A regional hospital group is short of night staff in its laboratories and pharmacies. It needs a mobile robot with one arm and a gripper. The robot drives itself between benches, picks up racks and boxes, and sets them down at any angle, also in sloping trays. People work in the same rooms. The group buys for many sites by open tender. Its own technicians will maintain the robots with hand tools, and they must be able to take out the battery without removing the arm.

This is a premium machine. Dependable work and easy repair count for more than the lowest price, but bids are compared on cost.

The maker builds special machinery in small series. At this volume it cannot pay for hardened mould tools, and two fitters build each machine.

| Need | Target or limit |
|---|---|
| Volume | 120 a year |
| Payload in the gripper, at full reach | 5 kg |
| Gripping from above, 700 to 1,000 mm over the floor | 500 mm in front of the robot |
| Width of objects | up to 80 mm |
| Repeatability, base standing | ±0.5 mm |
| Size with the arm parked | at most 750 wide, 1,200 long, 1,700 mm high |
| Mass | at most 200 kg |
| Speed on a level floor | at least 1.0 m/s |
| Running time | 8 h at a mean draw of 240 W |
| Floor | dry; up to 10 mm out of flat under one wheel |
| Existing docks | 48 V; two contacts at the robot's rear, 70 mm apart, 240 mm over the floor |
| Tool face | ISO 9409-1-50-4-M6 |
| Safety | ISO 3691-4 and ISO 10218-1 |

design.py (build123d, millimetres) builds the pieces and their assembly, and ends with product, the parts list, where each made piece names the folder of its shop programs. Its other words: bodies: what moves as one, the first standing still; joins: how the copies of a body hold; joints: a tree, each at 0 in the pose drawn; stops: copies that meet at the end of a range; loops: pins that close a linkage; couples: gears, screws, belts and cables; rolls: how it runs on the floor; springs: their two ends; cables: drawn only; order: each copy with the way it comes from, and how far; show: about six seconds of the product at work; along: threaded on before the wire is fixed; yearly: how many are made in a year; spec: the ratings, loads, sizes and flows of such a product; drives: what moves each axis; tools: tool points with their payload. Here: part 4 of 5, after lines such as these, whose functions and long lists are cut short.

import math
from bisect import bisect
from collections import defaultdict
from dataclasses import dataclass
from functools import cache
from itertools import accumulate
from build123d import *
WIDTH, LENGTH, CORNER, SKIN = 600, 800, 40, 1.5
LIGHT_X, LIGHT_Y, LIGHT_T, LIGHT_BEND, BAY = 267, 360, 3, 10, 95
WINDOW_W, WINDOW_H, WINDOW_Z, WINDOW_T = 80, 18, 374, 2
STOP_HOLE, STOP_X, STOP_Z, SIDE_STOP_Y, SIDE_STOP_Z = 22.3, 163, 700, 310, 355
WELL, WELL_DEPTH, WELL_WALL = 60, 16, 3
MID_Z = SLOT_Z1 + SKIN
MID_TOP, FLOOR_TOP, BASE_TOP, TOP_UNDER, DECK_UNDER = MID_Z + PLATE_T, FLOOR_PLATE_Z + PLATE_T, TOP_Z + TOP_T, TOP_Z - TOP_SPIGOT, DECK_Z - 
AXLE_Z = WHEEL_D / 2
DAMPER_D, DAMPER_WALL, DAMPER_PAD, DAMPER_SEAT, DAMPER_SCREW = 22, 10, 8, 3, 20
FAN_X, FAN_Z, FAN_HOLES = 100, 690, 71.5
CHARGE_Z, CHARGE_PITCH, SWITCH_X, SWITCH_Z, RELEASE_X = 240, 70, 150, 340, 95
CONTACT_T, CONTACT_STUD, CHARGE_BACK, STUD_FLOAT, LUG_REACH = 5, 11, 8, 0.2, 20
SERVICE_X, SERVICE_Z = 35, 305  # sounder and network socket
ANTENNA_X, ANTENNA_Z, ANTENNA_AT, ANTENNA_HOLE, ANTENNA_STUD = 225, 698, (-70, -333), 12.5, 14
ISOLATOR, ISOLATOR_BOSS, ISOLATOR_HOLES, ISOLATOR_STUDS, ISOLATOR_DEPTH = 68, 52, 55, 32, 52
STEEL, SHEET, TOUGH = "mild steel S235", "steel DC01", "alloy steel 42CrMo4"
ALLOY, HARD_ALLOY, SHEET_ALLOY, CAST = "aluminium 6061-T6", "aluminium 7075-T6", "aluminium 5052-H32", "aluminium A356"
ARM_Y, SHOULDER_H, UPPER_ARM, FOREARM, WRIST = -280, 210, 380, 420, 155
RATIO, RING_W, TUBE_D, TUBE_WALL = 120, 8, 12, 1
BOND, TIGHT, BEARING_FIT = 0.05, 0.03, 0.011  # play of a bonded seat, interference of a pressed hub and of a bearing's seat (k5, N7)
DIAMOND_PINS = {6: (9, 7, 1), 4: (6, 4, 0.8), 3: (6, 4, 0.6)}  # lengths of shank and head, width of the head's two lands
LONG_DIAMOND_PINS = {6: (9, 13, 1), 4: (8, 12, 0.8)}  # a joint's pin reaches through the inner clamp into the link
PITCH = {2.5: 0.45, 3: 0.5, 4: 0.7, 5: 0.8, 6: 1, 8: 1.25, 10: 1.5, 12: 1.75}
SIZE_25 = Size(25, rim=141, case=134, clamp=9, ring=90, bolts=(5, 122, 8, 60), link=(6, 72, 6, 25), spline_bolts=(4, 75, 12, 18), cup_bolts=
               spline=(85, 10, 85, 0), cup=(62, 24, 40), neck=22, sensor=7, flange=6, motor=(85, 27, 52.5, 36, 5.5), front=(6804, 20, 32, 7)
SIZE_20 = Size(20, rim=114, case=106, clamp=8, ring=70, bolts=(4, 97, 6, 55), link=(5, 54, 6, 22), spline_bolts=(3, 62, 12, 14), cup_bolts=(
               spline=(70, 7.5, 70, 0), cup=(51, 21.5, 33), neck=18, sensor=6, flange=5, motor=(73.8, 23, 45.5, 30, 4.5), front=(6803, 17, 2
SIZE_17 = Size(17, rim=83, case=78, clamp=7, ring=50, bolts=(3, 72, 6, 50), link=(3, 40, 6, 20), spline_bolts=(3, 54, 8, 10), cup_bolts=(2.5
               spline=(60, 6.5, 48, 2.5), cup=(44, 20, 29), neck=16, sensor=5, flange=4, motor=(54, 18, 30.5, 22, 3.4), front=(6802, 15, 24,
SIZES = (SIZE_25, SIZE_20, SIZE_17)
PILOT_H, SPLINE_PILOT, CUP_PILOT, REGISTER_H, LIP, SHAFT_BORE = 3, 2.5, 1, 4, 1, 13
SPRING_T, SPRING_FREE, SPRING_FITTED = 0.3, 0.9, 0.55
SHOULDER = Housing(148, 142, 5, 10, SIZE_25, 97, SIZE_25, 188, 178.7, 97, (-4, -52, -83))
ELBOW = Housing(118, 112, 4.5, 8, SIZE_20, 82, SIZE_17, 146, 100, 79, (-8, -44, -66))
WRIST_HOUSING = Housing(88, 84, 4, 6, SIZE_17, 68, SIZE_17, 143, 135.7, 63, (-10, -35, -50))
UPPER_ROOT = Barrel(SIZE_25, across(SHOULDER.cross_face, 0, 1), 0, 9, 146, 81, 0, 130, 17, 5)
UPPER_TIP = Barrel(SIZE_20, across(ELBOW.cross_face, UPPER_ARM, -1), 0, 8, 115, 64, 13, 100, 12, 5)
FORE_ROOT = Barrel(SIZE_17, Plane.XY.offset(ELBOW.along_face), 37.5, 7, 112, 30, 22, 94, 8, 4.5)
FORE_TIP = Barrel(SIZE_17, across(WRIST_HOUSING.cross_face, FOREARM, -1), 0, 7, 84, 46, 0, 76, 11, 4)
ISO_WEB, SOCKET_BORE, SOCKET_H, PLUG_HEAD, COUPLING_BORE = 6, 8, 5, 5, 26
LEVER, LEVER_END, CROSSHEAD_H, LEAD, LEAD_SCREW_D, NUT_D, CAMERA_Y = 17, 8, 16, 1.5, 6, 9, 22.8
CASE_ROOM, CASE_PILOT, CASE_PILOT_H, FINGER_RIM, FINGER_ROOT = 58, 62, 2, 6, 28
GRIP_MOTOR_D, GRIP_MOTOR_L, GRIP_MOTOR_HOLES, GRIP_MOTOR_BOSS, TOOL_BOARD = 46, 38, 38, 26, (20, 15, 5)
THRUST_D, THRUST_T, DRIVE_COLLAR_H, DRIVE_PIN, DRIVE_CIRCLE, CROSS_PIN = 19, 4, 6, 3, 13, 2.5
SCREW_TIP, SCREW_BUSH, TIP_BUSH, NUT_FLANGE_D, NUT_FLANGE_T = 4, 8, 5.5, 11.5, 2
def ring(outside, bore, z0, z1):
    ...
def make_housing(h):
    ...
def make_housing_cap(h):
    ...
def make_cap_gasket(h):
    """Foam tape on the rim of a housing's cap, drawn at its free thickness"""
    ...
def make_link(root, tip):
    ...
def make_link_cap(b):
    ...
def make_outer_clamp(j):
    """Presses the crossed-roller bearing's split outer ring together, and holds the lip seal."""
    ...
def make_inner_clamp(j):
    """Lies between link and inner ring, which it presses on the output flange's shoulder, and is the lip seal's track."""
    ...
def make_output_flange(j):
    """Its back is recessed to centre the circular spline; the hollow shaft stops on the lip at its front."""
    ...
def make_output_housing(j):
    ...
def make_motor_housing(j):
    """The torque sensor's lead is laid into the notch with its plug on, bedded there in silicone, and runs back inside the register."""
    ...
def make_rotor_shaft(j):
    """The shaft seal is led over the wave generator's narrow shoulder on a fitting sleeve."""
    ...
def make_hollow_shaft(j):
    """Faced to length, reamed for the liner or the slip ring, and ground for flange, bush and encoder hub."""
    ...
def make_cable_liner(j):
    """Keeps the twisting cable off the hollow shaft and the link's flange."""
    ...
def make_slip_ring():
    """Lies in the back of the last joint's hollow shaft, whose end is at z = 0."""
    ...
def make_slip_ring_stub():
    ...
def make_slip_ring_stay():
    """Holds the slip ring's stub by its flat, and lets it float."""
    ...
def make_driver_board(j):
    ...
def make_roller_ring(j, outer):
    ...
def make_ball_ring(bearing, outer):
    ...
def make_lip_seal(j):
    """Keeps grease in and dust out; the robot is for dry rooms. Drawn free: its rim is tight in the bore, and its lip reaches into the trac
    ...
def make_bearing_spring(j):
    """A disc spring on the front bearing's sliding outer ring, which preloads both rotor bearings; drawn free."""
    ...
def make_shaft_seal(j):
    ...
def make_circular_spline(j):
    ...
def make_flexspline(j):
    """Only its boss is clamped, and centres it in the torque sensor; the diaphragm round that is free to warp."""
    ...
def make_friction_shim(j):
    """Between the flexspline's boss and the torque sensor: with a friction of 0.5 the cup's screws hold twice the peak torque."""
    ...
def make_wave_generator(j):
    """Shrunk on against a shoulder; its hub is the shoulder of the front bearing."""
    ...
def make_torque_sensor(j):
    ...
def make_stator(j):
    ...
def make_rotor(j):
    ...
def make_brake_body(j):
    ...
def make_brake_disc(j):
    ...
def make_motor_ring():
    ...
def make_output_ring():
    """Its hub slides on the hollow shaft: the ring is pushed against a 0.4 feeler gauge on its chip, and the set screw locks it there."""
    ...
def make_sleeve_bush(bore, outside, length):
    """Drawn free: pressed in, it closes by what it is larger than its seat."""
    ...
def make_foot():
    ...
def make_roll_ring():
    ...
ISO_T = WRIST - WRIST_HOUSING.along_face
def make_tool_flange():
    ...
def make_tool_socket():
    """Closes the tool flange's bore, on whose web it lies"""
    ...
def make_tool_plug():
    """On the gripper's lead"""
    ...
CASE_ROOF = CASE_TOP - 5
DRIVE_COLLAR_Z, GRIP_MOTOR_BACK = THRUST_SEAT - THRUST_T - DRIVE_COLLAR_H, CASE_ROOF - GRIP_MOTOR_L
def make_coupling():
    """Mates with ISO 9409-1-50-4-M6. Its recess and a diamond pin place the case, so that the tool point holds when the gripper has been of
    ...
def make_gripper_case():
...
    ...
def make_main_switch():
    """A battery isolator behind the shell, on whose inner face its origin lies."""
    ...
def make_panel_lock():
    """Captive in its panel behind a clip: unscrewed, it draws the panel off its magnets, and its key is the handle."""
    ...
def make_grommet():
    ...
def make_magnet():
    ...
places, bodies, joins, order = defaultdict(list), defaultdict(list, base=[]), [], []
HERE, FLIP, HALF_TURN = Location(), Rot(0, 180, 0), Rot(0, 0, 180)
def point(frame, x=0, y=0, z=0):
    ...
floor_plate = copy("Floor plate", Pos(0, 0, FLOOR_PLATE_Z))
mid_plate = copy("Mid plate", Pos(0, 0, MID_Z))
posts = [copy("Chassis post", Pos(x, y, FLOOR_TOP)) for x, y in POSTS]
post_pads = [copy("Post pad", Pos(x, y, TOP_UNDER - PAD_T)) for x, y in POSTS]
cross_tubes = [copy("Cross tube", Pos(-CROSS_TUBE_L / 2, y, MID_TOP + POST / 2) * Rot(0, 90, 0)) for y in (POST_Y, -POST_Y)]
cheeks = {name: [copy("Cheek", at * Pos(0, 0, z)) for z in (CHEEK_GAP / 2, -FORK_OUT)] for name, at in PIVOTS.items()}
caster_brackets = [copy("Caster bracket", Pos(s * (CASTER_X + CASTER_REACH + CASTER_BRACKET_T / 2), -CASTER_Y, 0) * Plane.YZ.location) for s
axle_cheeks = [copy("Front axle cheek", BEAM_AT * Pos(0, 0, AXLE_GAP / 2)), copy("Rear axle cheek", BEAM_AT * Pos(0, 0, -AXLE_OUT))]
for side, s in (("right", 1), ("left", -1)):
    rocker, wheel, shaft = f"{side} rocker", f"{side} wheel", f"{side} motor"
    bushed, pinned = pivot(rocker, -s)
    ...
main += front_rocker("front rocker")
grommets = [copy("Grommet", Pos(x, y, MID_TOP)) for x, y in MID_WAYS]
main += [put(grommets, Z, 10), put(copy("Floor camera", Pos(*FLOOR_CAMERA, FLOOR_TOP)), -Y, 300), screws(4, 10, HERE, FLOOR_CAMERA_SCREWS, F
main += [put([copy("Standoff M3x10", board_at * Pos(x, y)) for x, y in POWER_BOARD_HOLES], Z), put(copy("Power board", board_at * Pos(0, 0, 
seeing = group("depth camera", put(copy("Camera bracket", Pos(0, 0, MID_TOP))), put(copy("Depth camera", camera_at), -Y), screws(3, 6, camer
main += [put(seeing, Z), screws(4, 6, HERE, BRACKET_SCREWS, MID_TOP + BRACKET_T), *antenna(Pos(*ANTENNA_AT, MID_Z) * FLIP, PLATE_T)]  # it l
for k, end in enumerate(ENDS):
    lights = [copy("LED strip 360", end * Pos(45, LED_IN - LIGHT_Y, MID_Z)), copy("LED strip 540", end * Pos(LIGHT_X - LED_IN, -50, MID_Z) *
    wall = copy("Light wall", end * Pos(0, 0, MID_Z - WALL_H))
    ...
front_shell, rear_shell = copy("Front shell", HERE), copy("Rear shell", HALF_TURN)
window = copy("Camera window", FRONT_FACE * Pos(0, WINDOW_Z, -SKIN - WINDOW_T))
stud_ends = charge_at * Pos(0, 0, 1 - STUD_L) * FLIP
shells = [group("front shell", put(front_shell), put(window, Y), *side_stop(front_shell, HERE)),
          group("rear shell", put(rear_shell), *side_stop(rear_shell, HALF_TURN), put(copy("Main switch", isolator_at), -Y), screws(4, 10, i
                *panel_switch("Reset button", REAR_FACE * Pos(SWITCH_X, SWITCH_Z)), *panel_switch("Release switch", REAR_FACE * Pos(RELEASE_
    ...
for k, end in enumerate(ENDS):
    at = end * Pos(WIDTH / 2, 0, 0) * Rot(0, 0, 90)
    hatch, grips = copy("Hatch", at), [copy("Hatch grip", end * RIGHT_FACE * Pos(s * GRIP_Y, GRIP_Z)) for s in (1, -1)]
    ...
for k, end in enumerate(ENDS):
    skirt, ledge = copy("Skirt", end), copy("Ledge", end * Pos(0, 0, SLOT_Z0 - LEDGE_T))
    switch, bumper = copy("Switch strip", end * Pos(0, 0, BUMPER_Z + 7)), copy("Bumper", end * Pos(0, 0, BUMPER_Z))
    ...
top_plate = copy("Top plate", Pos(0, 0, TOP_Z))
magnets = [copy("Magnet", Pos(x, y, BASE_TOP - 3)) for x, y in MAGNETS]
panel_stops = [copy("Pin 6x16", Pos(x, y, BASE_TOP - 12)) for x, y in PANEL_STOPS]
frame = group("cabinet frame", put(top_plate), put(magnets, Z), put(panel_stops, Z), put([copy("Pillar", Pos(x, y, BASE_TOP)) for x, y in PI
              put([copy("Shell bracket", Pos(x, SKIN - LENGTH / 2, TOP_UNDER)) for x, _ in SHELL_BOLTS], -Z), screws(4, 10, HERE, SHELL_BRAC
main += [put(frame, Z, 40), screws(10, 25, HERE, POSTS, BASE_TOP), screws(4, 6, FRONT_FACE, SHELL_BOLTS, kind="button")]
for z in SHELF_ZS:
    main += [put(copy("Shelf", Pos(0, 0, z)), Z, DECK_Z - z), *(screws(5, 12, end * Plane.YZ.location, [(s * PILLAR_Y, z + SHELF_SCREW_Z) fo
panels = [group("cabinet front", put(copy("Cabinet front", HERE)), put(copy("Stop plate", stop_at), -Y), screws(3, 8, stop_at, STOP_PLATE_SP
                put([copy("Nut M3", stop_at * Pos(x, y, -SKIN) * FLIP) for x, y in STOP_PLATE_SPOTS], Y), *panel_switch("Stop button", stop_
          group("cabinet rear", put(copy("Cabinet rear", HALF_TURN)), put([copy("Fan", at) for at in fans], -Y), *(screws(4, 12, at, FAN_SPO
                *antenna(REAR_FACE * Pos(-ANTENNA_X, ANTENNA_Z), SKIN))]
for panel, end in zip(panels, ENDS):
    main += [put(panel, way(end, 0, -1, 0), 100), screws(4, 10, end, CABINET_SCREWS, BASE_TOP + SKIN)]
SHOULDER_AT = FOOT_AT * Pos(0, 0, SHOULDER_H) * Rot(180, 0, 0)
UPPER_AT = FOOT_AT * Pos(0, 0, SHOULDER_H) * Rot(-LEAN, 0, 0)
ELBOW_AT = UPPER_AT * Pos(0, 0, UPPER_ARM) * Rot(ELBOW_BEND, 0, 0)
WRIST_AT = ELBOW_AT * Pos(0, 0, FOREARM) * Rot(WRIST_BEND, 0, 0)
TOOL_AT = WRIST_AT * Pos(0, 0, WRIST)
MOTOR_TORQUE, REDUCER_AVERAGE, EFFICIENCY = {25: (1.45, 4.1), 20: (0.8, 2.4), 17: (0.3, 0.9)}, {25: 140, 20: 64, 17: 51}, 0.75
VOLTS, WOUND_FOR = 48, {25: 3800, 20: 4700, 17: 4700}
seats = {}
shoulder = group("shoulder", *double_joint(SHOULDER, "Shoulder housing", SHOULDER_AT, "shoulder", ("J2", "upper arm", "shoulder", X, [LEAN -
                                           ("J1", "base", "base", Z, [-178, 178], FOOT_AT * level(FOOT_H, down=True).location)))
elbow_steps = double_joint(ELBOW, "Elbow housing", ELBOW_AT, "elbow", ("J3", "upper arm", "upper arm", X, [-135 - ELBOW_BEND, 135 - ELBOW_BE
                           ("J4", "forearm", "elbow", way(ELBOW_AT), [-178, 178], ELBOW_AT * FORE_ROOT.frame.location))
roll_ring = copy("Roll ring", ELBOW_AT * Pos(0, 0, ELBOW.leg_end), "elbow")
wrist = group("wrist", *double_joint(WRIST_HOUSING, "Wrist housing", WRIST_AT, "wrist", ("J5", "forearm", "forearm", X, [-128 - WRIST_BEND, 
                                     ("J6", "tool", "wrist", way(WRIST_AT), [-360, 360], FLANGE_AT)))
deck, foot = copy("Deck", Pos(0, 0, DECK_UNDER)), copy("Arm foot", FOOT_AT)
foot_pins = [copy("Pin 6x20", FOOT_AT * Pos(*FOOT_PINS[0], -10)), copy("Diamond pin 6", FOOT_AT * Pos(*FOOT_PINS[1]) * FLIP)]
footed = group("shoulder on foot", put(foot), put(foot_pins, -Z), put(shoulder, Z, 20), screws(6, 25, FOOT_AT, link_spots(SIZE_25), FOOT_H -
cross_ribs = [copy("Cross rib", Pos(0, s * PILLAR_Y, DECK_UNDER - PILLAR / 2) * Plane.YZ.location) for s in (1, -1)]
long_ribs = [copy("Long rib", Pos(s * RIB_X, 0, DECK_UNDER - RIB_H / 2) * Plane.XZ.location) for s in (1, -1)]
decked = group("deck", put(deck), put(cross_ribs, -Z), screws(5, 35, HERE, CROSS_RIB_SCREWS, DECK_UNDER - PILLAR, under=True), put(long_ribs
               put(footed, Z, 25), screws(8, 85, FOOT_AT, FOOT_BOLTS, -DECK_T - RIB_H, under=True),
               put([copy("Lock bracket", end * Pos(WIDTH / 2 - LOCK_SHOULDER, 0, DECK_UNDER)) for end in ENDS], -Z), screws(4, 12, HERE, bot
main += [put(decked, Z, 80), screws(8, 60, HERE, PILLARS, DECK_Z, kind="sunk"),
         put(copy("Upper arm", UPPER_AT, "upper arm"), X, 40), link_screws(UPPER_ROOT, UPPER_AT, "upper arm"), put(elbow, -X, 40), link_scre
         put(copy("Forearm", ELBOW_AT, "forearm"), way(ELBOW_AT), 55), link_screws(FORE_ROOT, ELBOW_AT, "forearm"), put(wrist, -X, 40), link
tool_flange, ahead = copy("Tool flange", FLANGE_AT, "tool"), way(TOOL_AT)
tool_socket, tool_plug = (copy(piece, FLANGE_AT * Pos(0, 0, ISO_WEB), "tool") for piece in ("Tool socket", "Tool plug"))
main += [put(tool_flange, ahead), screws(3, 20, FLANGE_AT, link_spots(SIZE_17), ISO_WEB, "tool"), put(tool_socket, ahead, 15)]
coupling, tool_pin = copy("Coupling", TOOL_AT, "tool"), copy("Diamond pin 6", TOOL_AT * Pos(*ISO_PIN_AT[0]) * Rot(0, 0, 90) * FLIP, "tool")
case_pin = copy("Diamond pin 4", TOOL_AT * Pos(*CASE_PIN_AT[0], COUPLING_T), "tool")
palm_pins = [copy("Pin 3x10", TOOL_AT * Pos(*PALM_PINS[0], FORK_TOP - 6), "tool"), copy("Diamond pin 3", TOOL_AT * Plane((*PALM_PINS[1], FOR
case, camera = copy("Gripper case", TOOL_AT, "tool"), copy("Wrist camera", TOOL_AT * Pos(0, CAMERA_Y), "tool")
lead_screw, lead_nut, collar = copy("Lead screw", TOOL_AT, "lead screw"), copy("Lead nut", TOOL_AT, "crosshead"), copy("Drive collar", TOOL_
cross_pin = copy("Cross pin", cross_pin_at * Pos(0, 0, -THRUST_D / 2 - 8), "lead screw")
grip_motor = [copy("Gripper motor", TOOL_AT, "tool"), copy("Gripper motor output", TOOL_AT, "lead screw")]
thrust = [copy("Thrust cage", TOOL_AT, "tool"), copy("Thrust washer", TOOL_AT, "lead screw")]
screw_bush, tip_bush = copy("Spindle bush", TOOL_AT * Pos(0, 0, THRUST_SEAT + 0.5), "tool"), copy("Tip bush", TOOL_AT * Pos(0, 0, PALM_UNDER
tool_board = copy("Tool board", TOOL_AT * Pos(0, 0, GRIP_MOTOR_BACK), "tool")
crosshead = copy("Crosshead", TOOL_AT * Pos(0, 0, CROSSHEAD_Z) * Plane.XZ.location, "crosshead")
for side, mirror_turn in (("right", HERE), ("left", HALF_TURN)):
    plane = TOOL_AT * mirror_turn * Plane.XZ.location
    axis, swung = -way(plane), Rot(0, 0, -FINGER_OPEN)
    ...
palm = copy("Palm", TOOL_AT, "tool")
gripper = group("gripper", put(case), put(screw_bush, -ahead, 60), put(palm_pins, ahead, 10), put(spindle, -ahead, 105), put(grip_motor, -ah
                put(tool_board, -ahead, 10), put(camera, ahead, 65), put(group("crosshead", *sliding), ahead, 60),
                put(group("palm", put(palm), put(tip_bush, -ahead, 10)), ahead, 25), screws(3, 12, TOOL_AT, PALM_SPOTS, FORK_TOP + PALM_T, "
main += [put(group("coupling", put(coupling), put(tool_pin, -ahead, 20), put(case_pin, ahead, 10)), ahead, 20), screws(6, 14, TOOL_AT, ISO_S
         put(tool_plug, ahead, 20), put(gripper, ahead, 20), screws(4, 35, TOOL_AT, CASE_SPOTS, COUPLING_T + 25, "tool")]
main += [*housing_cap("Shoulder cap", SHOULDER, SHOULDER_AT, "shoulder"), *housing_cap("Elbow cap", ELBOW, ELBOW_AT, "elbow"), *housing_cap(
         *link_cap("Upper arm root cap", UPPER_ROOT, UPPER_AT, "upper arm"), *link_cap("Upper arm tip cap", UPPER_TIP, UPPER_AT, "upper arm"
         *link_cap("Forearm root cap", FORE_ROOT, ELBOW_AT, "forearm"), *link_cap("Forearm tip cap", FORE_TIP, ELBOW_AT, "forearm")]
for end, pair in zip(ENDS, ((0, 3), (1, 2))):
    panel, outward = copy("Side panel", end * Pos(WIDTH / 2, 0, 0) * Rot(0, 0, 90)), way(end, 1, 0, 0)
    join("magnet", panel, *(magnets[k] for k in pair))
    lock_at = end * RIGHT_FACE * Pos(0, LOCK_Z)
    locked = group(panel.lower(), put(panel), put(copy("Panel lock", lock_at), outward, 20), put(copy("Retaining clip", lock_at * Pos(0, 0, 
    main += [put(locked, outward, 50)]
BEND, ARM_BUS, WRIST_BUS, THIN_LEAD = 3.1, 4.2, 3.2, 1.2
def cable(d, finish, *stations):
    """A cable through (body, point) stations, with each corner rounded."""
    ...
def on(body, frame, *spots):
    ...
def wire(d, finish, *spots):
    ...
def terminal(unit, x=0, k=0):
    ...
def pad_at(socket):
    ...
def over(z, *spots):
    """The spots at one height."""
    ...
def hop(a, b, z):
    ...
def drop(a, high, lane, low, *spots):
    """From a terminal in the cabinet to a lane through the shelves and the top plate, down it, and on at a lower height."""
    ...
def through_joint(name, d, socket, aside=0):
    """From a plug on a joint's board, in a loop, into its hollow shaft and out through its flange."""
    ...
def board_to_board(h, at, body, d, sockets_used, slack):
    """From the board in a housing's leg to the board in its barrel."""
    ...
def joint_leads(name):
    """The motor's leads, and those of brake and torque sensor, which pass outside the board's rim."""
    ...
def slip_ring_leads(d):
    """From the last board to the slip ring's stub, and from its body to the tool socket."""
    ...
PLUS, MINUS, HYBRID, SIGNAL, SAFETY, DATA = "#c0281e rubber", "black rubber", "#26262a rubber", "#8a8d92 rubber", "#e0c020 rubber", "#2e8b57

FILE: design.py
IN, OUT = "bus in", "bus out"
front_lane, rear_lane, inner_lane = (lambda x: (x, ARM_Y)), (lambda x: (x, -ARM_Y)), (lambda x: (x, ARM_Y + 12))
minus_lug, plus_lug = sorted(point(stud_ends, x, LUG_REACH, WASHER_T + LUG_BARREL / 2 + 0.2) for x, _ in CONTACT_SPOTS)
TOOL_LANE, TOOL_LEAD_Z = CASE_ROOM / 2 - 2, GRIP_MOTOR_BACK - 1.5
SWITCH_BACK, STOP_BACK, FAN_BACK, TERMINAL_H = LENGTH / 2 - SKIN - ISOLATOR_DEPTH, WIDTH / 2 - WELL_DEPTH - 40, LENGTH / 2 - SKIN - 25, 11
scanner_tops = [(x, y, MID_TOP + 42) for x, y in SCANNERS]
safety, brain, driver = (lambda x: terminal("Safety controller", x)), (lambda x: terminal("Robot controller", x)), (lambda x: terminal("Wheel driver", x))

# Rails
#   48 V, 50 A: battery with its BMS > main fuse > main switch > power board
#   48 V charge, 15 A: charging contacts > ideal diode > 20 A charge fuse > main fuse > battery. It joins ahead of the main switch, so a robot that is
#     switched off is dead on its dock, and charges there; off the dock the contacts are dead
#   48 V drives, 40 A peak: power board > contactor 1 > contactor 2, which closes once the resistor across it has charged the rail > wheel driver
#     (2 x 13 A peak), and from its terminals > arm fuse > arm socket > arm, which the controller holds to 14 A in all. The bulk capacitors and the
#     brake chopper hang on this rail, behind the contactors: above 56 V the chopper feeds the braking resistor through a 15 A fuse.
#   24 V, 8 A: converter > fans, signal driver and safety controller, which feeds contactor coils, scanners, the wheel driver's logic, the release switch
#     and, from two current-limited 2 A outputs, the arm's logic (0.4 A) and the arm's ENABLE line (1.7 A while the brakes lift)
#   12 V and 5 V, 8 A: converter > robot controller, which feeds radio, inertial unit, floor camera and depth camera in their data cables
# Arm: eight loose, fine-stranded ETFE cores run from the arm socket from board to board: two each for 48 V and return, then 24 V, ENABLE and the CAN
#   pair. As far as J3 they are 4 x 0.75 and 4 x 0.25 mm2; behind the 5 A fuse on J3's board, 4 x 0.34 and 4 x 0.14 mm2. They are threaded with their
#   contacts crimped on, which are then clicked into the plugs' housings. Each board drives its joint's motor and brake, reads its torque sensor, and
#   carries the chips that read both encoder rings. Phase currents, rated and peak: J1 and J2 14 and 21 A, on 2 x 0.75 mm2 and two contacts a phase;
#   J3 8.5 and 14 A, on 2 x 0.5 mm2 and two contacts; J4 to J6 3.5 and 6 A, on 0.5 mm2.
# Tool: 48 V and CAN go from J6's board through the slip ring and the tool socket to the tool board. That passes both on to the gripper's motor, which
#   has its own driver and ends the bus, gives the wrist camera 5 V and puts what that reads on the bus. The screw locks itself, so it holds without power.
# Wheels: one cable for each motor, with its brake and encoder, from the wheel driver, which passes each encoder on to the safety controller.
# Battery: its BMS reports charge, current, cell voltages and temperature on the robot controller's third CAN port. The robot docks at 25 %, and parks
#   at 10 %, which leaves power to lift the brakes.
# Signals: on the same port the signal driver sets the four RGB strips and the sounder. Blue is ready; flashing amber and a tone come 2 s before each
#   start and while reversing; red is stopped, flashing red waits for reset (the button lights too), and white is brakes released.
# Radio: one coaxial lead to the antenna on the cabinet's back, one to the antenna behind the front light wall, and Ethernet to the network socket.
# Stops: three buttons, two bumper strips, two scanners and the braking resistor's thermal switch > safety controller (two channels). Each stop is a
#   ramp under power first (SS1): the safety controller drops the wheel driver's quick-stop input and the robot controller's stop input, the wheels
#   slow at 1.2 m/s2, and the robot controller halts the arm on its path. The safety controller watches the ramp on both wheel encoders.
#   After 0.5 s it drops ENABLE, which alone feeds the arm's gate drivers and brake coils: no bridge switches then and all six brakes close, whatever
#   the drive rail or the firmware does. When the wheels stand, or leave the ramp, or after 1.2 s, it drops their safe torque off and their brakes close.
#   After a scanner's stop the contactors stay in, and the robot warns and goes on once the field is free; after any other both contactors open
#   last, and only the reset button brings them back. So brakes close on moving axes only when power or a ramp fails.
#   The wheels' speed picks the scanners' fields; their data go through the safety controller to the robot controller.
# Release, with the contactors open: turned to "wheels", the switch lifts both wheel brakes with 24 V, and the robot can be pushed. Held at "arm", it
#   has ENABLE switched on; each joint then shorts its windings, and lifts its brake only while its torque sensor feels a hand's push.
cables = [
    wire(7, PLUS, *hop(terminal("Battery", 150), terminal("Main fuse", 20), 385)),
    wire(7, PLUS, terminal("Main fuse", -16), *over(SWITCH_Z, terminal("Main fuse", -16)), (SWITCH_X + ISOLATOR_STUDS / 2, SWITCH_BACK, SWITCH_Z)),
    wire(7, PLUS, (SWITCH_X - ISOLATOR_STUDS / 2, SWITCH_BACK, SWITCH_Z), *over(SWITCH_Z, (SWITCH_X - ISOLATOR_STUDS / 2, 305), pad_at("battery +")), pad_at("battery +")),
    wire(7, MINUS, *hop(terminal("Battery", 110), pad_at("battery -"), 385)),
    wire(7, PLUS, *hop(pad_at("contactors"), terminal("Contactor", 14, 1), 285)),
    wire(7, PLUS, *hop(terminal("Contactor", -14, 1), terminal("Contactor", -14), 280)),
    wire(7, PLUS, terminal("Contactor", 14), *over(388, terminal("Contactor", 14), driver(-55)), driver(-55)),
    wire(5, PLUS, *hop(terminal("Contactor", 7), pad_at("drives +"), 300)),
    *(wire(2.5, PLUS, *hop(terminal("Contactor", s * 19), terminal("Precharge resistor", s * 12), 266 - 4 * s)) for s in (1, -1)),
    wire(7, MINUS, *hop(pad_at("drives -"), driver(-40), 372)),
    wire(5, PLUS, *hop(plus_lug, terminal("Charge diode", -16), 280)),
    wire(5, PLUS, *hop(terminal("Charge diode", 16), terminal("Charge fuse", 20), 245)),
    wire(5, PLUS, *hop(terminal("Charge fuse", -20), terminal("Main fuse", -24), 245)),
    wire(5, MINUS, *hop(minus_lug, pad_at("charge -"), 280)),
    wire(3, DATA, *drop(brain(-20), 680, inner_lane(-21), 380, terminal("Battery", -150)), terminal("Battery", -150)),
    wire(5, PLUS, *hop(pad_at("resistor"), terminal("Brake resistor"), 380)),
    wire(5, PLUS, *drop(terminal("Converter 24 V", 50), 545, rear_lane(-30), 300, pad_at("24 V")), pad_at("24 V")),
    wire(5, PLUS, *drop(terminal("Converter 12 V", -40), 545, rear_lane(50), 300, pad_at("12 V")), pad_at("12 V")),
    wire(4, PLUS, *hop(terminal("Converter 24 V", -50), safety(-50), 560)),
    wire(4, PLUS, *drop(terminal("Converter 12 V", 40), 540, rear_lane(90), 690, brain(100)), brain(100)),
    wire(4, DATA, *hop(brain(80), terminal("Radio"), 695)),
    wire(3, HYBRID, terminal("Radio", 40), *over(ANTENNA_Z, terminal("Radio", 40), (170, 150), (ANTENNA_X, 320)), (ANTENNA_X, LENGTH / 2 - ANTENNA_STUD, ANTENNA_Z)),
    wire(3, HYBRID, *drop(terminal("Radio", -40), 655, inner_lane(30), 250, ANTENNA_AT), (*ANTENNA_AT, MID_Z + ANTENNA_STUD)),
    wire(4, DATA, *drop(terminal("Radio", 20), 675, (70, -ARM_Y), SERVICE_Z + 7, (-SERVICE_X, 325)), (-SERVICE_X, LENGTH / 2 - 40, SERVICE_Z)),
    wire(4, PLUS, *hop(terminal("Converter 24 V"), terminal("Signal driver", -30), 550)),
    wire(3, DATA, *drop(brain(40), 678, inner_lane(98), 540, terminal("Signal driver", 34)), terminal("Signal driver", 34)),
    wire(3, HYBRID, *drop(terminal("Signal driver", 22), 520, rear_lane(SERVICE_X), SERVICE_Z), (SERVICE_X, LENGTH / 2 - 40, SERVICE_Z)),
    wire(3, SAFETY, *drop(brain(-110), 702, inner_lane(-98), 592, safety(-44)), safety(-44)),
    *(wire(4, SAFETY, *drop(safety(27 + 8 * k), 556, inner_lane(52 + 16 * k), 275, driver(k * 12 - 4)), driver(k * 12 - 4)) for k in (0, 1)),
    wire(4, DATA, *drop(brain(-100), 690, front_lane(-105), 582, safety(-38)), safety(-38)),
    wire(4, DATA, *drop(brain(60), 685, front_lane(75), 290, driver(15)), driver(15)),
    wire(3, DATA, *drop(brain(-80), 684, front_lane(-92), 280, terminal("Inertial unit")), terminal("Inertial unit")),
    wire(3, DATA, *drop(brain(-60), 696, front_lane(-42), WINDOW_Z, (-42, -320)), (-42, BRACKET_Y, WINDOW_Z)),
    wire(3, DATA, *drop(brain(-40), 690, front_lane(-28), 300, FLOOR_CAMERA), (*FLOOR_CAMERA, FLOOR_TOP + 44)),
    wire(4, SAFETY, *drop(safety(50), 560, front_lane(105), SIDE_STOP_Z, (200, -SIDE_STOP_Y)), (STOP_BACK, -SIDE_STOP_Y, SIDE_STOP_Z)),
    wire(4, SAFETY, *drop(safety(-26), 570, rear_lane(-105), SIDE_STOP_Z, (-200, SIDE_STOP_Y)), (-STOP_BACK, SIDE_STOP_Y, SIDE_STOP_Z)),
    wire(4, SAFETY, *drop(safety(40), 570, front_lane(90), STOP_Z, (STOP_X, -310)), (STOP_X, 40 - SKIN - LENGTH / 2, STOP_Z)),
    wire(4, SAFETY, *drop(safety(-20), 566, rear_lane(-60), SWITCH_Z, (-SWITCH_X, 335)), (-SWITCH_X, LENGTH / 2 - 40, SWITCH_Z)),
    wire(4, SAFETY, *drop(safety(-32), 575, rear_lane(-48), SWITCH_Z, (-RELEASE_X - 3, 335)), (-RELEASE_X - 3, LENGTH / 2 - 40, SWITCH_Z)),
    wire(3, SAFETY, (3 - RELEASE_X, LENGTH / 2 - 40, SWITCH_Z), (3 - RELEASE_X, 305, SWITCH_Z), *over(364, (3 - RELEASE_X, 305), driver(62)), driver(62)),
    wire(3, SAFETY, *drop(safety(-9), 584, front_lane(-60), 262, terminal("Brake resistor", 30)), terminal("Brake resistor", 30)),
    wire(4, SAFETY, *drop(safety(-14), 562, front_lane(-78), 320, scanner_tops[0]), scanner_tops[0]),
    wire(4, SAFETY, *drop(safety(-4), 580, rear_lane(105), 310, scanner_tops[1]), scanner_tops[1]),
    wire(4, SAFETY, *drop(safety(30), 580, front_lane(60), 305, driver(30)), driver(30)),
    *(wire(3, SAFETY, *drop(safety(4 + 6 * k), 588, rear_lane(-90 + 12 * k), 320 + 10 * k, terminal("Contactor", 0, k)), terminal("Contactor", 0, k)) for k in (0, 1)),
    *(wire(4, SAFETY, *drop(safety(20 - 2.5 * s), 574, (s * 40, s * ARM_Y), 340, (s * STRIP_WAY[0], s * STRIP_WAY[1])), *over(STRIP_LEAD_Z, (s * STRIP_WAY[0], s * STRIP_WAY[1]), (s * STRIP_WAY[0], -s * LENGTH / 2))) for s in (1, -1)),
    *(wire(4, HYBRID, *drop(terminal("Converter 24 V", 30 + 8 * s), 536, rear_lane(s * 14), FAN_Z, (s * FAN_X, 335)), (s * FAN_X, FAN_BACK, FAN_Z)) for s in (1, -1)),
    *(wire(4, HYBRID, *drop(terminal("Signal driver", 8 * s + 5 * k), 525 + 5 * k, (s * (22 + 5 * k), s * ARM_Y - 12), 262 + 5 * k, hole), *over(MID_Z - 18, hole, strip_at), (*strip_at, MID_Z - 3))
      for s in (1, -1) for k, hole, strip_at in ((0, (s * (LED_WAY[0] - 4), s * LED_WAY[1]), (s * (LED_WAY[0] - 4), -s * (LIGHT_Y - LED_IN))), (1, (s * (LED_WAY[0] + 4), s * LED_WAY[1]), (s * (LIGHT_X - LED_IN), s * LED_WAY[1])))),
    *(cable(6, "#d97a1e rubber", *on("base", HERE, driver(15 + 35 * s), *over(255, driver(15 + 35 * s), (s * MOTOR_WAY[0], MOTOR_WAY[1])), (s * MOTOR_WAY[0], MOTOR_WAY[1], 152)),
            *on(f"{side} rocker", HERE, (s * MOTOR_WAY[0], 0, 152), (s * MOTOR_WAY[0], 0, AXLE_Z + 30))) for side, s in (("right", 1), ("left", -1))),
    wire(5, PLUS, *hop(driver(-66), terminal("Arm fuse", -16), 270)),
    wire(5, PLUS, *drop(terminal("Arm socket", -18), 652, front_lane(0), 300, terminal("Arm fuse", 16)), terminal("Arm fuse", 16)),
    wire(4, SAFETY, *drop(terminal("Arm socket", -6), 644, front_lane(-14), 590, safety(45)), safety(45)),
    wire(3, DATA, *hop(brain(0), terminal("Arm socket", 6), 682)),
    cable(ARM_BUS, HYBRID, *on("base", HERE, terminal("Arm socket", 18), *over(668, terminal("Arm socket", 18), (0, ARM_Y))), *through_joint("J1", ARM_BUS, IN)[::-1]),
    board_to_board(SHOULDER, SHOULDER_AT, "shoulder", ARM_BUS, (OUT, IN), 2),
    cable(ARM_BUS, HYBRID, *through_joint("J2", ARM_BUS, OUT), *on("upper arm", UPPER_AT, (140, 0, 0), (143, 0, 190), (132, 0, 280), (114, 0, UPPER_ARM)), *through_joint("J3", ARM_BUS, IN, 2)[::-1]),
    board_to_board(ELBOW, ELBOW_AT, "elbow", WRIST_BUS, (IN, OUT), 1),
    cable(WRIST_BUS, HYBRID, *through_joint("J4", WRIST_BUS, OUT), *on("forearm", ELBOW_AT, (0, 0, 161), (50, 0, 172), (80, 0, 205), (96, 0, 250), (104, 0, 305), (94, 0, FOREARM)), *through_joint("J5", WRIST_BUS, IN)[::-1]),
    board_to_board(WRIST_HOUSING, WRIST_AT, "wrist", WRIST_BUS, (IN, OUT), 3.5),
    *slip_ring_leads(2),
    cable(2, HYBRID, *on("tool", TOOL_AT, (0, 0, ISO_WEB + SOCKET_H + PLUG_HEAD - ISO_T), (0, 0, GRIP_MOTOR_BACK - TOOL_BOARD[2]))),
    cable(1.8, HYBRID, *on("tool", TOOL_AT, (TOOL_BOARD[0] / 2, 0, TOOL_LEAD_Z), (TOOL_LANE, 0, TOOL_LEAD_Z), (TOOL_LANE, 0, GRIP_MOTOR_BACK + 9), (GRIP_MOTOR_D / 2, 0, GRIP_MOTOR_BACK + 13))),
    cable(1.6, DATA, *on("tool", TOOL_AT, (0, TOOL_LANE, CASE_ROOF + 1), (0, TOOL_LANE, TOOL_LEAD_Z), (0, TOOL_BOARD[1] / 2, TOOL_LEAD_Z))),
    *(lead for name in seats for lead in joint_leads(name)),
]

if __name__ == "__main__":
    assembly = Compound(children=[
        *[at * make_floor_plate() for at in places["Floor plate"]],  # Floor plate
        *[at * make_mid_plate() for at in places["Mid plate"]],  # Mid plate
        *[at * make_tube(POST_L) for at in places["Chassis post"]],  # Chassis post
        *[at * make_tube(CROSS_TUBE_L) for at in places["Cross tube"]],  # Cross tube
        *[at * make_post_pad() for at in places["Post pad"]],  # Post pad
        *[at * make_cheek() for at in places["Cheek"]],  # Cheek
        *[at * make_caster_bracket() for at in places["Caster bracket"]],  # Caster bracket

        *[at * make_axle_cheek(True) for at in places["Front axle cheek"]],  # Front axle cheek
        *[at * make_axle_cheek(False) for at in places["Rear axle cheek"]],  # Rear axle cheek
        *[at * make_front_rocker() for at in places["Front rocker"]],  # Front rocker
        *[at * make_axle_bolt() for at in places["Axle bolt"]],  # Axle bolt
        *[at * make_damper_pad() for at in places["Damper pad"]],  # Damper pad
        *[at * make_damper_spring() for at in places["Damper spring"]],  # Damper spring
        *[at * make_damper_seat() for at in places["Damper seat"]],  # Damper seat
        *[at * make_side_rocker() for at in places["Side rocker"]],  # Side rocker
        *[at * make_caster_arm() for at in places["Caster arm"]],  # Caster arm
        *[at * make_pivot_pin() for at in places["Pivot pin"]],  # Pivot pin
        *[at * make_pivot_bush() for at in places["Pivot bush"]],  # Pivot bush
        *[at * make_stop_sleeve() for at in places["Stop sleeve"]],  # Stop sleeve
        *[at * make_wheel_hub() for at in places["Wheel hub"]],  # Wheel hub
        *[at * make_tyre() for at in places["Tyre"]],  # Tyre
        *[at * make_gearbox_case() for at in places["Gearbox case"]],  # Gearbox case
        *[at * make_gearbox_output() for at in places["Gearbox output"]],  # Gearbox output
        *[at * make_gearbox_input() for at in places["Gearbox input"]],  # Gearbox input
        *[at * make_wheel_motor() for at in places["Wheel motor"]],  # Wheel motor
        *[at * make_wheel_motor_shaft() for at in places["Wheel motor shaft"]],  # Wheel motor shaft
        *[at * make_caster_plate() for at in places["Caster plate"]],  # Caster plate
        *[at * make_caster_fork() for at in places["Caster fork"]],  # Caster fork
        *[at * make_caster_wheel() for at in places["Caster wheel"]],  # Caster wheel
        *[at * make_skirt() for at in places["Skirt"]],  # Skirt
        *[at * make_ledge() for at in places["Ledge"]],  # Ledge
        *[at * make_bumper() for at in places["Bumper"]],  # Bumper
        *[at * make_switch_strip() for at in places["Switch strip"]],  # Switch strip
        *[at * make_light_wall() for at in places["Light wall"]],  # Light wall
        *[at * make_bay_wall() for at in places["Bay wall"]],  # Bay wall
        *[at * make_wall_block() for at in places["Wall block"]],  # Wall block
        *[at * make_led_strip(360) for at in places["LED strip 360"]],  # LED strip 360
        *[at * make_led_strip(540) for at in places["LED strip 540"]],  # LED strip 540
        *[at * make_front_shell() for at in places["Front shell"]],  # Front shell
        *[at * make_shell_bracket() for at in places["Shell bracket"]],  # Shell bracket
        *[at * make_rear_shell() for at in places["Rear shell"]],  # Rear shell
        *[at * make_hatch() for at in places["Hatch"]],  # Hatch
        *[at * make_hatch_hook() for at in places["Hatch hook"]],  # Hatch hook
        *[at * make_hatch_grip() for at in places["Hatch grip"]],  # Hatch grip
        *[at * make_window() for at in places["Camera window"]],  # Camera window
        *[at * make_charge_block() for at in places["Charge block"]],  # Charge block
        *[at * make_charge_contact() for at in places["Charge contact"]],  # Charge contact
        *[at * ring(15, 5.3, 0, WASHER_T) for at in places["Contact washer"]],  # Contact washer
        *[at * make_cable_lug() for at in places["Cable lug"]],  # Cable lug
        *[at * ring(11, 5.3, 0, WASHER_T) for at in places["Spring washer"]],  # Spring washer
        *[at * make_main_switch() for at in places["Main switch"]],  # Main switch
        *[at * make_stop_button() for at in places["Stop button"]],  # Stop button
        *[at * make_reset_button() for at in places["Reset button"]],  # Reset button
        *[at * make_release_switch() for at in places["Release switch"]],  # Release switch
        *[at * make_sounder() for at in places["Sounder"]],  # Sounder
        *[at * make_network_socket() for at in places["Network socket"]],  # Network socket
        *[at * make_antenna() for at in places["Antenna"]],  # Antenna
        *[at * make_nut(12, 16, 3) for at in places["Antenna nut"]],  # Antenna nut
        *[at * make_nut(22, 28, 5) for at in places["Switch nut"]],  # Switch nut
        *[at * make_stop_well() for at in places["Stop well"]],  # Stop well
        *[at * make_stop_plate() for at in places["Stop plate"]],  # Stop plate
        *[at * make_scanner() for at in places["Scanner"]],  # Scanner
        *[at * make_depth_camera() for at in places["Depth camera"]],  # Depth camera
        *[at * make_camera_bracket() for at in places["Camera bracket"]],  # Camera bracket
        *[at * make_floor_camera() for at in places["Floor camera"]],  # Floor camera
        *[at * make_power_board() for at in places["Power board"]],  # Power board
        *[at * make_top_plate() for at in places["Top plate"]],  # Top plate
        *[at * make_grommet() for at in places["Grommet"]],  # Grommet
        *[at * make_magnet() for at in places["Magnet"]],  # Magnet
        *[at * make_pillar() for at in places["Pillar"]],  # Pillar
        *[at * make_cross_rib() for at in places["Cross rib"]],  # Cross rib
        *[at * make_long_rib() for at in places["Long rib"]],  # Long rib
        *[at * make_shelf() for at in places["Shelf"]],  # Shelf
        *[at * make_cabinet_front() for at in places["Cabinet front"]],  # Cabinet front
        *[at * make_cabinet_rear() for at in places["Cabinet rear"]],  # Cabinet rear
        *[at * make_side_panel() for at in places["Side panel"]],  # Side panel
        *[at * make_panel_lock() for at in places["Panel lock"]],  # Panel lock
        *[at * make_retaining_clip() for at in places["Retaining clip"]],  # Retaining clip
        *[at * make_lock_bracket() for at in places["Lock bracket"]],  # Lock bracket
        *[at * make_fan() for at in places["Fan"]],  # Fan
        *[at * make_deck() for at in places["Deck"]],  # Deck
        *[at * make_foot() for at in places["Arm foot"]],  # Arm foot
        *[at * make_housing(SHOULDER) for at in places["Shoulder housing"]],  # Shoulder housing
        *[at * make_housing(ELBOW) for at in places["Elbow housing"]],  # Elbow housing
        *[at * make_housing(WRIST_HOUSING) for at in places["Wrist housing"]],  # Wrist housing
        *[at * make_link(UPPER_ROOT, UPPER_TIP) for at in places["Upper arm"]],  # Upper arm
        *[at * make_link(FORE_ROOT, FORE_TIP) for at in places["Forearm"]],  # Forearm
        *[at * make_housing_cap(SHOULDER) for at in places["Shoulder cap"]],  # Shoulder cap
        *[at * make_housing_cap(ELBOW) for at in places["Elbow cap"]],  # Elbow cap
        *[at * make_housing_cap(WRIST_HOUSING) for at in places["Wrist cap"]],  # Wrist cap
        *[at * make_cap_gasket(SHOULDER) for at in places["Shoulder cap gasket"]],  # Shoulder cap gasket
        *[at * make_cap_gasket(ELBOW) for at in places["Elbow cap gasket"]],  # Elbow cap gasket
        *[at * make_cap_gasket(WRIST_HOUSING) for at in places["Wrist cap gasket"]],  # Wrist cap gasket
        *[at * make_link_cap(UPPER_ROOT) for at in places["Upper arm root cap"]],  # Upper arm root cap
        *[at * make_link_cap(UPPER_TIP) for at in places["Upper arm tip cap"]],  # Upper arm tip cap
        *[at * make_link_cap(FORE_ROOT) for at in places["Forearm root cap"]],  # Forearm root cap
        *[at * make_link_cap(FORE_TIP) for at in places["Forearm tip cap"]],  # Forearm tip cap
        *[at * make_roll_ring() for at in places["Roll ring"]],  # Roll ring
        *[at * make_tool_flange() for at in places["Tool flange"]],  # Tool flange
        *[at * make_tool_socket() for at in places["Tool socket"]],  # Tool socket
        *[at * make_tool_plug() for at in places["Tool plug"]],  # Tool plug
        *[at * make_outer_clamp(SIZE_25) for at in places["Outer clamp 25"]],  # Outer clamp 25
        *[at * make_outer_clamp(SIZE_20) for at in places["Outer clamp 20"]],  # Outer clamp 20
        *[at * make_outer_clamp(SIZE_17) for at in places["Outer clamp 17"]],  # Outer clamp 17
        *[at * make_inner_clamp(SIZE_25) for at in places["Inner clamp 25"]],  # Inner clamp 25
        *[at * make_inner_clamp(SIZE_20) for at in places["Inner clamp 20"]],  # Inner clamp 20
        *[at * make_inner_clamp(SIZE_17) for at in places["Inner clamp 17"]],  # Inner clamp 17
        *[at * make_output_flange(SIZE_25) for at in places["Output flange 25"]],  # Output flange 25
        *[at * make_output_flange(SIZE_20) for at in places["Output flange 20"]],  # Output flange 20
        *[at * make_output_flange(SIZE_17) for at in places["Output flange 17"]],  # Output flange 17
        *[at * make_output_housing(SIZE_25) for at in places["Output housing 25"]],  # Output housing 25
        *[at * make_output_housing(SIZE_20) for at in places["Output housing 20"]],  # Output housing 20
        *[at * make_output_housing(SIZE_17) for at in places["Output housing 17"]],  # Output housing 17
        *[at * make_motor_housing(SIZE_25) for at in places["Motor housing 25"]],  # Motor housing 25
        *[at * make_motor_housing(SIZE_20) for at in places["Motor housing 20"]],  # Motor housing 20
        *[at * make_motor_housing(SIZE_17) for at in places["Motor housing 17"]],  # Motor housing 17
        *[at * make_rotor_shaft(SIZE_25) for at in places["Rotor shaft 25"]],  # Rotor shaft 25
        *[at * make_rotor_shaft(SIZE_20) for at in places["Rotor shaft 20"]],  # Rotor shaft 20
        *[at * make_rotor_shaft(SIZE_17) for at in places["Rotor shaft 17"]],  # Rotor shaft 17
        *[at * make_hollow_shaft(SIZE_25) for at in places["Hollow shaft 25"]],  # Hollow shaft 25
        *[at * make_hollow_shaft(SIZE_20) for at in places["Hollow shaft 20"]],  # Hollow shaft 20
        *[at * make_hollow_shaft(SIZE_17) for at in places["Hollow shaft 17"]],  # Hollow shaft 17
        *[at * make_driver_board(SIZE_25) for at in places["Driver board 25"]],  # Driver board 25
        *[at * make_driver_board(SIZE_20) for at in places["Driver board 20"]],  # Driver board 20
        *[at * make_driver_board(SIZE_17) for at in places["Driver board 17"]],  # Driver board 17
        *[at * make_roller_ring(SIZE_25, False) for at in places["Roller bearing inner 25"]],  # Roller bearing inner 25
        *[at * make_roller_ring(SIZE_20, False) for at in places["Roller bearing inner 20"]],  # Roller bearing inner 20
        *[at * make_roller_ring(SIZE_17, False) for at in places["Roller bearing inner 17"]],  # Roller bearing inner 17
        *[at * make_roller_ring(SIZE_25, True) for at in places["Roller bearing outer 25"]],  # Roller bearing outer 25
        *[at * make_roller_ring(SIZE_20, True) for at in places["Roller bearing outer 20"]],  # Roller bearing outer 20
        *[at * make_roller_ring(SIZE_17, True) for at in places["Roller bearing outer 17"]],  # Roller bearing outer 17
        *[at * make_lip_seal(SIZE_25) for at in places["Lip seal 25"]],  # Lip seal 25
        *[at * make_lip_seal(SIZE_20) for at in places["Lip seal 20"]],  # Lip seal 20
        *[at * make_lip_seal(SIZE_17) for at in places["Lip seal 17"]],  # Lip seal 17
        *[at * make_shaft_seal(SIZE_25) for at in places["Shaft seal 25"]],  # Shaft seal 25
        *[at * make_shaft_seal(SIZE_20) for at in places["Shaft seal 20"]],  # Shaft seal 20
        *[at * make_shaft_seal(SIZE_17) for at in places["Shaft seal 17"]],  # Shaft seal 17
        *[at * make_circular_spline(SIZE_25) for at in places["Circular spline 25"]],  # Circular spline 25
        *[at * make_circular_spline(SIZE_20) for at in places["Circular spline 20"]],  # Circular spline 20
        *[at * make_circular_spline(SIZE_17) for at in places["Circular spline 17"]],  # Circular spline 17
        *[at * make_flexspline(SIZE_25) for at in places["Flexspline 25"]],  # Flexspline 25
        *[at * make_flexspline(SIZE_20) for at in places["Flexspline 20"]],  # Flexspline 20
        *[at * make_flexspline(SIZE_17) for at in places["Flexspline 17"]],  # Flexspline 17
        *[at * make_wave_generator(SIZE_25) for at in places["Wave generator 25"]],  # Wave generator 25
        *[at * make_wave_generator(SIZE_20) for at in places["Wave generator 20"]],  # Wave generator 20
        *[at * make_wave_generator(SIZE_17) for at in places["Wave generator 17"]],  # Wave generator 17
        *[at * make_friction_shim(SIZE_25) for at in places["Friction shim 25"]],  # Friction shim 25
        *[at * make_friction_shim(SIZE_20) for at in places["Friction shim 20"]],  # Friction shim 20
        *[at * make_friction_shim(SIZE_17) for at in places["Friction shim 17"]],  # Friction shim 17
        *[at * make_cable_liner(SIZE_25) for at in places["Cable liner 25"]],  # Cable liner 25
        *[at * make_cable_liner(SIZE_20) for at in places["Cable liner 20"]],  # Cable liner 20
        *[at * make_cable_liner(SIZE_17) for at in places["Cable liner 17"]],  # Cable liner 17
        *[at * make_torque_sensor(SIZE_25) for at in places["Torque sensor 25"]],  # Torque sensor 25
        *[at * make_torque_sensor(SIZE_20) for at in places["Torque sensor 20"]],  # Torque sensor 20
        *[at * make_torque_sensor(SIZE_17) for at in places["Torque sensor 17"]],  # Torque sensor 17
        *[at * make_stator(SIZE_25) for at in places["Stator 25"]],  # Stator 25
        *[at * make_stator(SIZE_20) for at in places["Stator 20"]],  # Stator 20
        *[at * make_stator(SIZE_17) for at in places["Stator 17"]],  # Stator 17
        *[at * make_rotor(SIZE_25) for at in places["Rotor 25"]],  # Rotor 25
        *[at * make_rotor(SIZE_20) for at in places["Rotor 20"]],  # Rotor 20
        *[at * make_rotor(SIZE_17) for at in places["Rotor 17"]],  # Rotor 17
        *[at * make_brake_body(SIZE_25) for at in places["Brake body 25"]],  # Brake body 25
        *[at * make_brake_body(SIZE_20) for at in places["Brake body 20"]],  # Brake body 20
        *[at * make_brake_body(SIZE_17) for at in places["Brake body 17"]],  # Brake body 17
        *[at * make_brake_disc(SIZE_25) for at in places["Brake disc 25"]],  # Brake disc 25
        *[at * make_brake_disc(SIZE_20) for at in places["Brake disc 20"]],  # Brake disc 20
        *[at * make_brake_disc(SIZE_17) for at in places["Brake disc 17"]],  # Brake disc 17
        *[at * make_ball_ring(SIZE_25.rear, False) for at in places["Bearing 6805 inner"]],  # Bearing 6805 inner
        *[at * make_ball_ring(SIZE_25.rear, True) for at in places["Bearing 6805 outer"]],  # Bearing 6805 outer
        *[at * make_ball_ring(SIZE_20.rear, False) for at in places["Bearing 6804 inner"]],  # Bearing 6804 inner
        *[at * make_ball_ring(SIZE_20.rear, True) for at in places["Bearing 6804 outer"]],  # Bearing 6804 outer
        *[at * make_ball_ring(SIZE_17.rear, False) for at in places["Bearing 6803 inner"]],  # Bearing 6803 inner
        *[at * make_ball_ring(SIZE_17.rear, True) for at in places["Bearing 6803 outer"]],  # Bearing 6803 outer
        *[at * make_ball_ring(SIZE_17.front, False) for at in places["Bearing 6802 inner"]],  # Bearing 6802 inner
        *[at * make_ball_ring(SIZE_17.front, True) for at in places["Bearing 6802 outer"]],  # Bearing 6802 outer
        *[at * make_bearing_spring(SIZE_25) for at in places["Bearing spring 25"]],  # Bearing spring 25
        *[at * make_bearing_spring(SIZE_20) for at in places["Bearing spring 20"]],  # Bearing spring 20
        *[at * make_bearing_spring(SIZE_17) for at in places["Bearing spring 17"]],  # Bearing spring 17
        *[at * make_motor_ring() for at in places["Motor encoder ring"]],  # Motor encoder ring
        *[at * make_output_ring() for at in places["Output encoder ring"]],  # Output encoder ring
        *[at * make_sleeve_bush(TUBE_D, SHAFT_BORE, 6) for at in places["Tube bush"]],  # Tube bush
        *[at * make_slip_ring() for at in places["Slip ring"]],  # Slip ring
        *[at * make_slip_ring_stub() for at in places["Slip ring stub"]],  # Slip ring stub
        *[at * make_slip_ring_stay() for at in places["Slip ring stay"]],  # Slip ring stay
        *[at * make_coupling() for at in places["Coupling"]],  # Coupling
        *[at * make_gripper_case() for at in places["Gripper case"]],  # Gripper case
        *[at * make_crosshead() for at in places["Crosshead"]],  # Crosshead
        *[at * make_palm() for at in places["Palm"]],  # Palm
        *[at * make_knuckle() for at in places["Knuckle"]],  # Knuckle
        *[at * make_finger_link() for at in places["Finger link"]],  # Finger link
        *[at * make_finger() for at in places["Finger"]],  # Finger
        *[at * make_finger_tip() for at in places["Finger tip"]],  # Finger tip
        *[at * make_finger_pad() for at in places["Finger pad"]],  # Finger pad
        *[at * make_gripper_motor() for at in places["Gripper motor"]],  # Gripper motor
        *[at * make_gripper_output() for at in places["Gripper motor output"]],  # Gripper motor output
        *[at * make_drive_collar() for at in places["Drive collar"]],  # Drive collar
        *[at * make_pin(CROSS_PIN + TIGHT, 16) for at in places["Cross pin"]],  # Cross pin
        *[at * make_thrust_race(False) for at in places["Thrust cage"]],  # Thrust cage
        *[at * make_thrust_race(True) for at in places["Thrust washer"]],  # Thrust washer
        *[at * make_sleeve_bush(LEAD_SCREW_D, SCREW_BUSH, 4) for at in places["Spindle bush"]],  # Spindle bush
        *[at * make_sleeve_bush(SCREW_TIP, TIP_BUSH, 6) for at in places["Tip bush"]],  # Tip bush
        *[at * make_tool_board() for at in places["Tool board"]],  # Tool board
        *[at * make_lead_screw() for at in places["Lead screw"]],  # Lead screw
        *[at * make_lead_nut() for at in places["Lead nut"]],  # Lead nut
        *[at * make_wrist_camera() for at in places["Wrist camera"]],  # Wrist camera
        *[at * make_washer() for at in places["Washer M12"]],  # Washer M12
        *[at * make_nut(12, 18, 10.8, 3.6) for at in places["Lock nut M12"]],  # Lock nut M12
        *[at * make_nut(8, 13, 6.8, 2.4) for at in places["Lock nut M8"]],  # Lock nut M8
        *[at * make_nut(4, 7, 3.2) for at in places["Nut M4"]],  # Nut M4
        *[at * make_nut(3, 5.5, 2.4) for at in places["Nut M3"]],  # Nut M3
        *[at * make_unit("Battery") for at in places["Battery"]],  # Battery
        *[at * make_unit("Wheel driver") for at in places["Wheel driver"]],  # Wheel driver
        *[at * make_unit("Inertial unit") for at in places["Inertial unit"]],  # Inertial unit
        *[at * make_unit("Brake resistor") for at in places["Brake resistor"]],  # Brake resistor
        *[at * make_unit("Contactor") for at in places["Contactor"]],  # Contactor
        *[at * make_unit("Precharge resistor") for at in places["Precharge resistor"]],  # Precharge resistor
        *[at * make_unit("Main fuse") for at in places["Main fuse"]],  # Main fuse
        *[at * make_unit("Charge diode") for at in places["Charge diode"]],  # Charge diode
        *[at * make_unit("Charge fuse") for at in places["Charge fuse"]],  # Charge fuse
        *[at * make_unit("Arm fuse") for at in places["Arm fuse"]],  # Arm fuse
        *[at * make_unit("Converter 24 V") for at in places["Converter 24 V"]],  # Converter 24 V
        *[at * make_unit("Converter 12 V") for at in places["Converter 12 V"]],  # Converter 12 V
        *[at * make_unit("Safety controller") for at in places["Safety controller"]],  # Safety controller
        *[at * make_unit("Signal driver") for at in places["Signal driver"]],  # Signal driver
        *[at * make_unit("Robot controller") for at in places["Robot controller"]],  # Robot controller
        *[at * make_unit("Radio") for at in places["Radio"]],  # Radio
        *[at * make_unit("Arm socket") for at in places["Arm socket"]],  # Arm socket
        *[at * make_standoff(10) for at in places["Standoff M3x10"]],  # Standoff M3x10
        *[at * make_standoff(14) for at in places["Standoff M3x14"]],  # Standoff M3x14
        *[at * make_standoff(15) for at in places["Standoff M3x15"]],  # Standoff M3x15
        *[at * make_standoff(17) for at in places["Standoff M3x17"]],  # Standoff M3x17
        *[at * make_pin(3, 10) for at in places["Pin 3x10"]],  # Pin 3x10
        *[at * make_pin(4, 10) for at in places["Pin 4x10"]],  # Pin 4x10
        *[at * make_pin(4, 24) for at in places["Pin 4x24"]],  # Pin 4x24
        *[at * make_pin(4, 28) for at in places["Pin 4x28"]],  # Pin 4x28
        *[at * make_pin(6, 16) for at in places["Pin 6x16"]],  # Pin 6x16
        *[at * make_pin(6, 20) for at in places["Pin 6x20"]],  # Pin 6x20
        *[at * make_diamond_pin(3, *DIAMOND_PINS[3]) for at in places["Diamond pin 3"]],  # Diamond pin 3
        *[at * make_diamond_pin(4, *DIAMOND_PINS[4]) for at in places["Diamond pin 4"]],  # Diamond pin 4
        *[at * make_diamond_pin(6, *DIAMOND_PINS[6]) for at in places["Diamond pin 6"]],  # Diamond pin 6
        *[at * make_diamond_pin(4, *LONG_DIAMOND_PINS[4]) for at in places["Long diamond pin 4"]],  # Long diamond pin 4

        *[at * make_diamond_pin(6, *LONG_DIAMOND_PINS[6]) for at in places["Long diamond pin 6"]],  # Long diamond pin 6
        *[at * make_set_screw(3, 4) for at in places["Set screw M3x4"]],  # Set screw M3x4
        *[at * make_set_screw(10, DAMPER_SCREW) for at in places["Set screw M10x20"]],  # Set screw M10x20
        *[at * make_screw(3, 8, "button") for at in places["Button screw M3x8"]],  # Button screw M3x8
        *[at * make_screw(4, 6, "button") for at in places["Button screw M4x6"]],  # Button screw M4x6
        *[at * make_screw(4, 10, "button") for at in places["Button screw M4x10"]],  # Button screw M4x10
        *[at * make_screw(4, 12, "button") for at in places["Button screw M4x12"]],  # Button screw M4x12
        *[at * make_screw(6, 10, "button") for at in places["Button screw M6x10"]],  # Button screw M6x10
        *[at * make_screw(6, 16, "button") for at in places["Button screw M6x16"]],  # Button screw M6x16
        *[at * make_screw(3, 12, "sunk") for at in places["Countersunk screw M3x12"]],  # Countersunk screw M3x12
        *[at * make_screw(8, 60, "sunk") for at in places["Countersunk screw M8x60"]],  # Countersunk screw M8x60
        *[at * make_screw(2.5, 8) for at in places["Screw M2.5x8"]],  # Screw M2.5x8
        *[at * make_screw(3, 6) for at in places["Screw M3x6"]],  # Screw M3x6
        *[at * make_screw(3, 8) for at in places["Screw M3x8"]],  # Screw M3x8
        *[at * make_screw(3, 10) for at in places["Screw M3x10"]],  # Screw M3x10
        *[at * make_screw(3, 14) for at in places["Screw M3x14"]],  # Screw M3x14
        *[at * make_screw(3, 20) for at in places["Screw M3x20"]],  # Screw M3x20
        *[at * make_screw(3, 40) for at in places["Screw M3x40"]],  # Screw M3x40
        *[at * make_screw(3, 45) for at in places["Screw M3x45"]],  # Screw M3x45
        *[at * make_screw(3, 50) for at in places["Screw M3x50"]],  # Screw M3x50
        *[at * make_screw(4, 6) for at in places["Screw M4x6"]],  # Screw M4x6
        *[at * make_screw(4, 8) for at in places["Screw M4x8"]],  # Screw M4x8
        *[at * make_screw(4, 10) for at in places["Screw M4x10"]],  # Screw M4x10
        *[at * make_screw(4, 12) for at in places["Screw M4x12"]],  # Screw M4x12
        *[at * make_screw(4, 16) for at in places["Screw M4x16"]],  # Screw M4x16
        *[at * make_screw(4, 18) for at in places["Screw M4x18"]],  # Screw M4x18
        *[at * make_screw(4, 22) for at in places["Screw M4x22"]],  # Screw M4x22
        *[at * make_screw(4, 35) for at in places["Screw M4x35"]],  # Screw M4x35
        *[at * make_screw(4, 55) for at in places["Screw M4x55"]],  # Screw M4x55
        *[at * make_screw(5, 12) for at in places["Screw M5x12"]],  # Screw M5x12
        *[at * make_screw(5, 16) for at in places["Screw M5x16"]],  # Screw M5x16
        *[at * make_screw(5, 22) for at in places["Screw M5x22"]],  # Screw M5x22
        *[at * make_screw(5, 35) for at in places["Screw M5x35"]],  # Screw M5x35
        *[at * make_screw(5, 60) for at in places["Screw M5x60"]],  # Screw M5x60
        *[at * make_screw(5, 65) for at in places["Screw M5x65"]],  # Screw M5x65
        *[at * make_screw(6, 14) for at in places["Screw M6x14"]],  # Screw M6x14
        *[at * make_screw(6, 25) for at in places["Screw M6x25"]],  # Screw M6x25
        *[at * make_screw(8, 20) for at in places["Screw M8x20"]],  # Screw M8x20
        *[at * make_screw(8, 30) for at in places["Screw M8x30"]],  # Screw M8x30
        *[at * make_screw(8, 45) for at in places["Screw M8x45"]],  # Screw M8x45
        *[at * make_screw(8, 85) for at in places["Screw M8x85"]],  # Screw M8x85
        *[at * make_screw(10, 25) for at in places["Screw M10x25"]],  # Screw M10x25
    ])

WHITE, GREY, BLACK, BLACK_PLASTIC = "#f5f3f5 paint", "#e6e4e8 paint", "#1b1b1d paint", "#1b1b1d plastic"
BLACK_ANODISED, RED_ANODISED = "#1b1b1d anodised aluminium", "#d3171c anodised aluminium"
GEARBOX = "planetary gearbox 64 with output flange, 20:1, 40 Nm"
WHEEL_MOTOR = "servo motor 60, 48 V 200 W, 0.64 / 1.9 Nm, 3000 rpm, with brake and safety encoder"
GRIP_MOTOR = "flat servo actuator 46 x 38 with planetary stage 7:1 and output flange, 48 V, 0.8 / 3 Nm, 460 rpm, with CAN driver and encoder"
LEAD_SET, THRUST = "lead screw Tr6x1.5 with machined ends and flanged bronze nut", "needle thrust bearing AXK0619 with two AS washers"
SLIP_RING = "capsule slip ring 10 x 20, 4 ways, 60 V 2 A"
CASTER = "swivel caster 100, plate 60 x 60, 100 kg"
REDUCER = {j.name: f"strain wave gear set size {j.name}, {RATIO}:1, hollow bore" for j in SIZES}
MOTOR = {j.name: "frameless motor {} x {}, 48 V, {} / {} Nm, wound for {} rpm".format(*j.motor[:2], *MOTOR_TORQUE[j.name], WOUND_FOR[j.name]) for j in SIZES}
BRAKE = {25: "spring-applied brake 24 V 7 W, 2 Nm", 20: "spring-applied brake with over-excitation, 24 V 9 W to lift and 3 W to hold, 1.2 Nm", 17: "spring-applied brake 24 V 5 W, 0.3 Nm"}
# A brake that closes at speed puts 280, 165 or 48 Nm at most through its joint: within these sensors' ranges, and the 395, 190 and 110 Nm that the reducers bear for a moment
SENSOR_RANGE = {25: 300, 20: 180, 17: 60}
# The reducers' wide bores and bolt circles, the torque sensors, both kinds of seal and the lead screw's ends are made to order; they are named by their kind and size
# Grams of circular spline, flexspline, wave generator, torque sensor, stator, rotor, brake body, brake disc
GRAMS = {25: (200, 50, 170, 260, 320, 91, 290, 45), 20: (105, 35, 95, 140, 190, 58, 125, 22), 17: (72, 26, 60, 62, 92, 27, 90, 15)}
PANEL_THREAD = {"male": True, "d": 22, "pitch": 1, "from": [0, 0, 0], "to": [0, 0, -16]}


def made(folder, material, finish, **more):
    return {"folder": folder, "material": material, "finish": finish, **more}


def bought(name, finish, grams, **more):
    return {"bought": name, "finish": finish, "grams": grams, **more}


def tapped(spots, d, z0, z1):
    return [{"male": False, "d": d, "pitch": PITCH[d], "from": [x, y, z0], "to": [x, y, z1]} for x, y in spots]


def standoff(length):
    return bought(f"hexagon standoff M3x{length}, male and female", "brass", round(0.15 * length + 0.2, 1), threads=[{"male": True, "d": 3, "pitch": 0.5, "from": [0, 0, 0], "to": [0, 0, -8]}, *tapped([(0, 0)], 3, length, length - 7)])


def bearing_spring(j):
    return bought(f"disc spring for ball bearings {j.front[2] - 0.3:g} x {j.spring_bore} x {SPRING_T}", "blackened steel", round(j.front[2] / 30, 1), material="spring steel", flexible=True)


STANDARDS = {"Set screw": "ISO4026", "Screw": "ISO4762", "Button screw": "ISO7380", "Countersunk screw": "ISO10642", "Pin": "ISO2338"}

product = {
    "name": "Mobile manipulator with six-axis arm",
    "yearly": 120,
    "pieces": {
        "Floor plate": made("floor_plate", STEEL, GREY),
        "Mid plate": made("mid_plate", STEEL, GREY),
        "Chassis post": made("chassis_post", STEEL, GREY),
        "Cross tube": made("cross_tube", STEEL, GREY),
        "Post pad": made("post_pad", STEEL, GREY),
        "Cheek": made("cheek", STEEL, GREY),
        "Caster bracket": made("caster_bracket", STEEL, GREY),
        "Front axle cheek": made("front_axle_cheek", STEEL, GREY),
        "Rear axle cheek": made("rear_axle_cheek", STEEL, GREY),
        "Front rocker": made("front_rocker", ALLOY, "aluminium"),
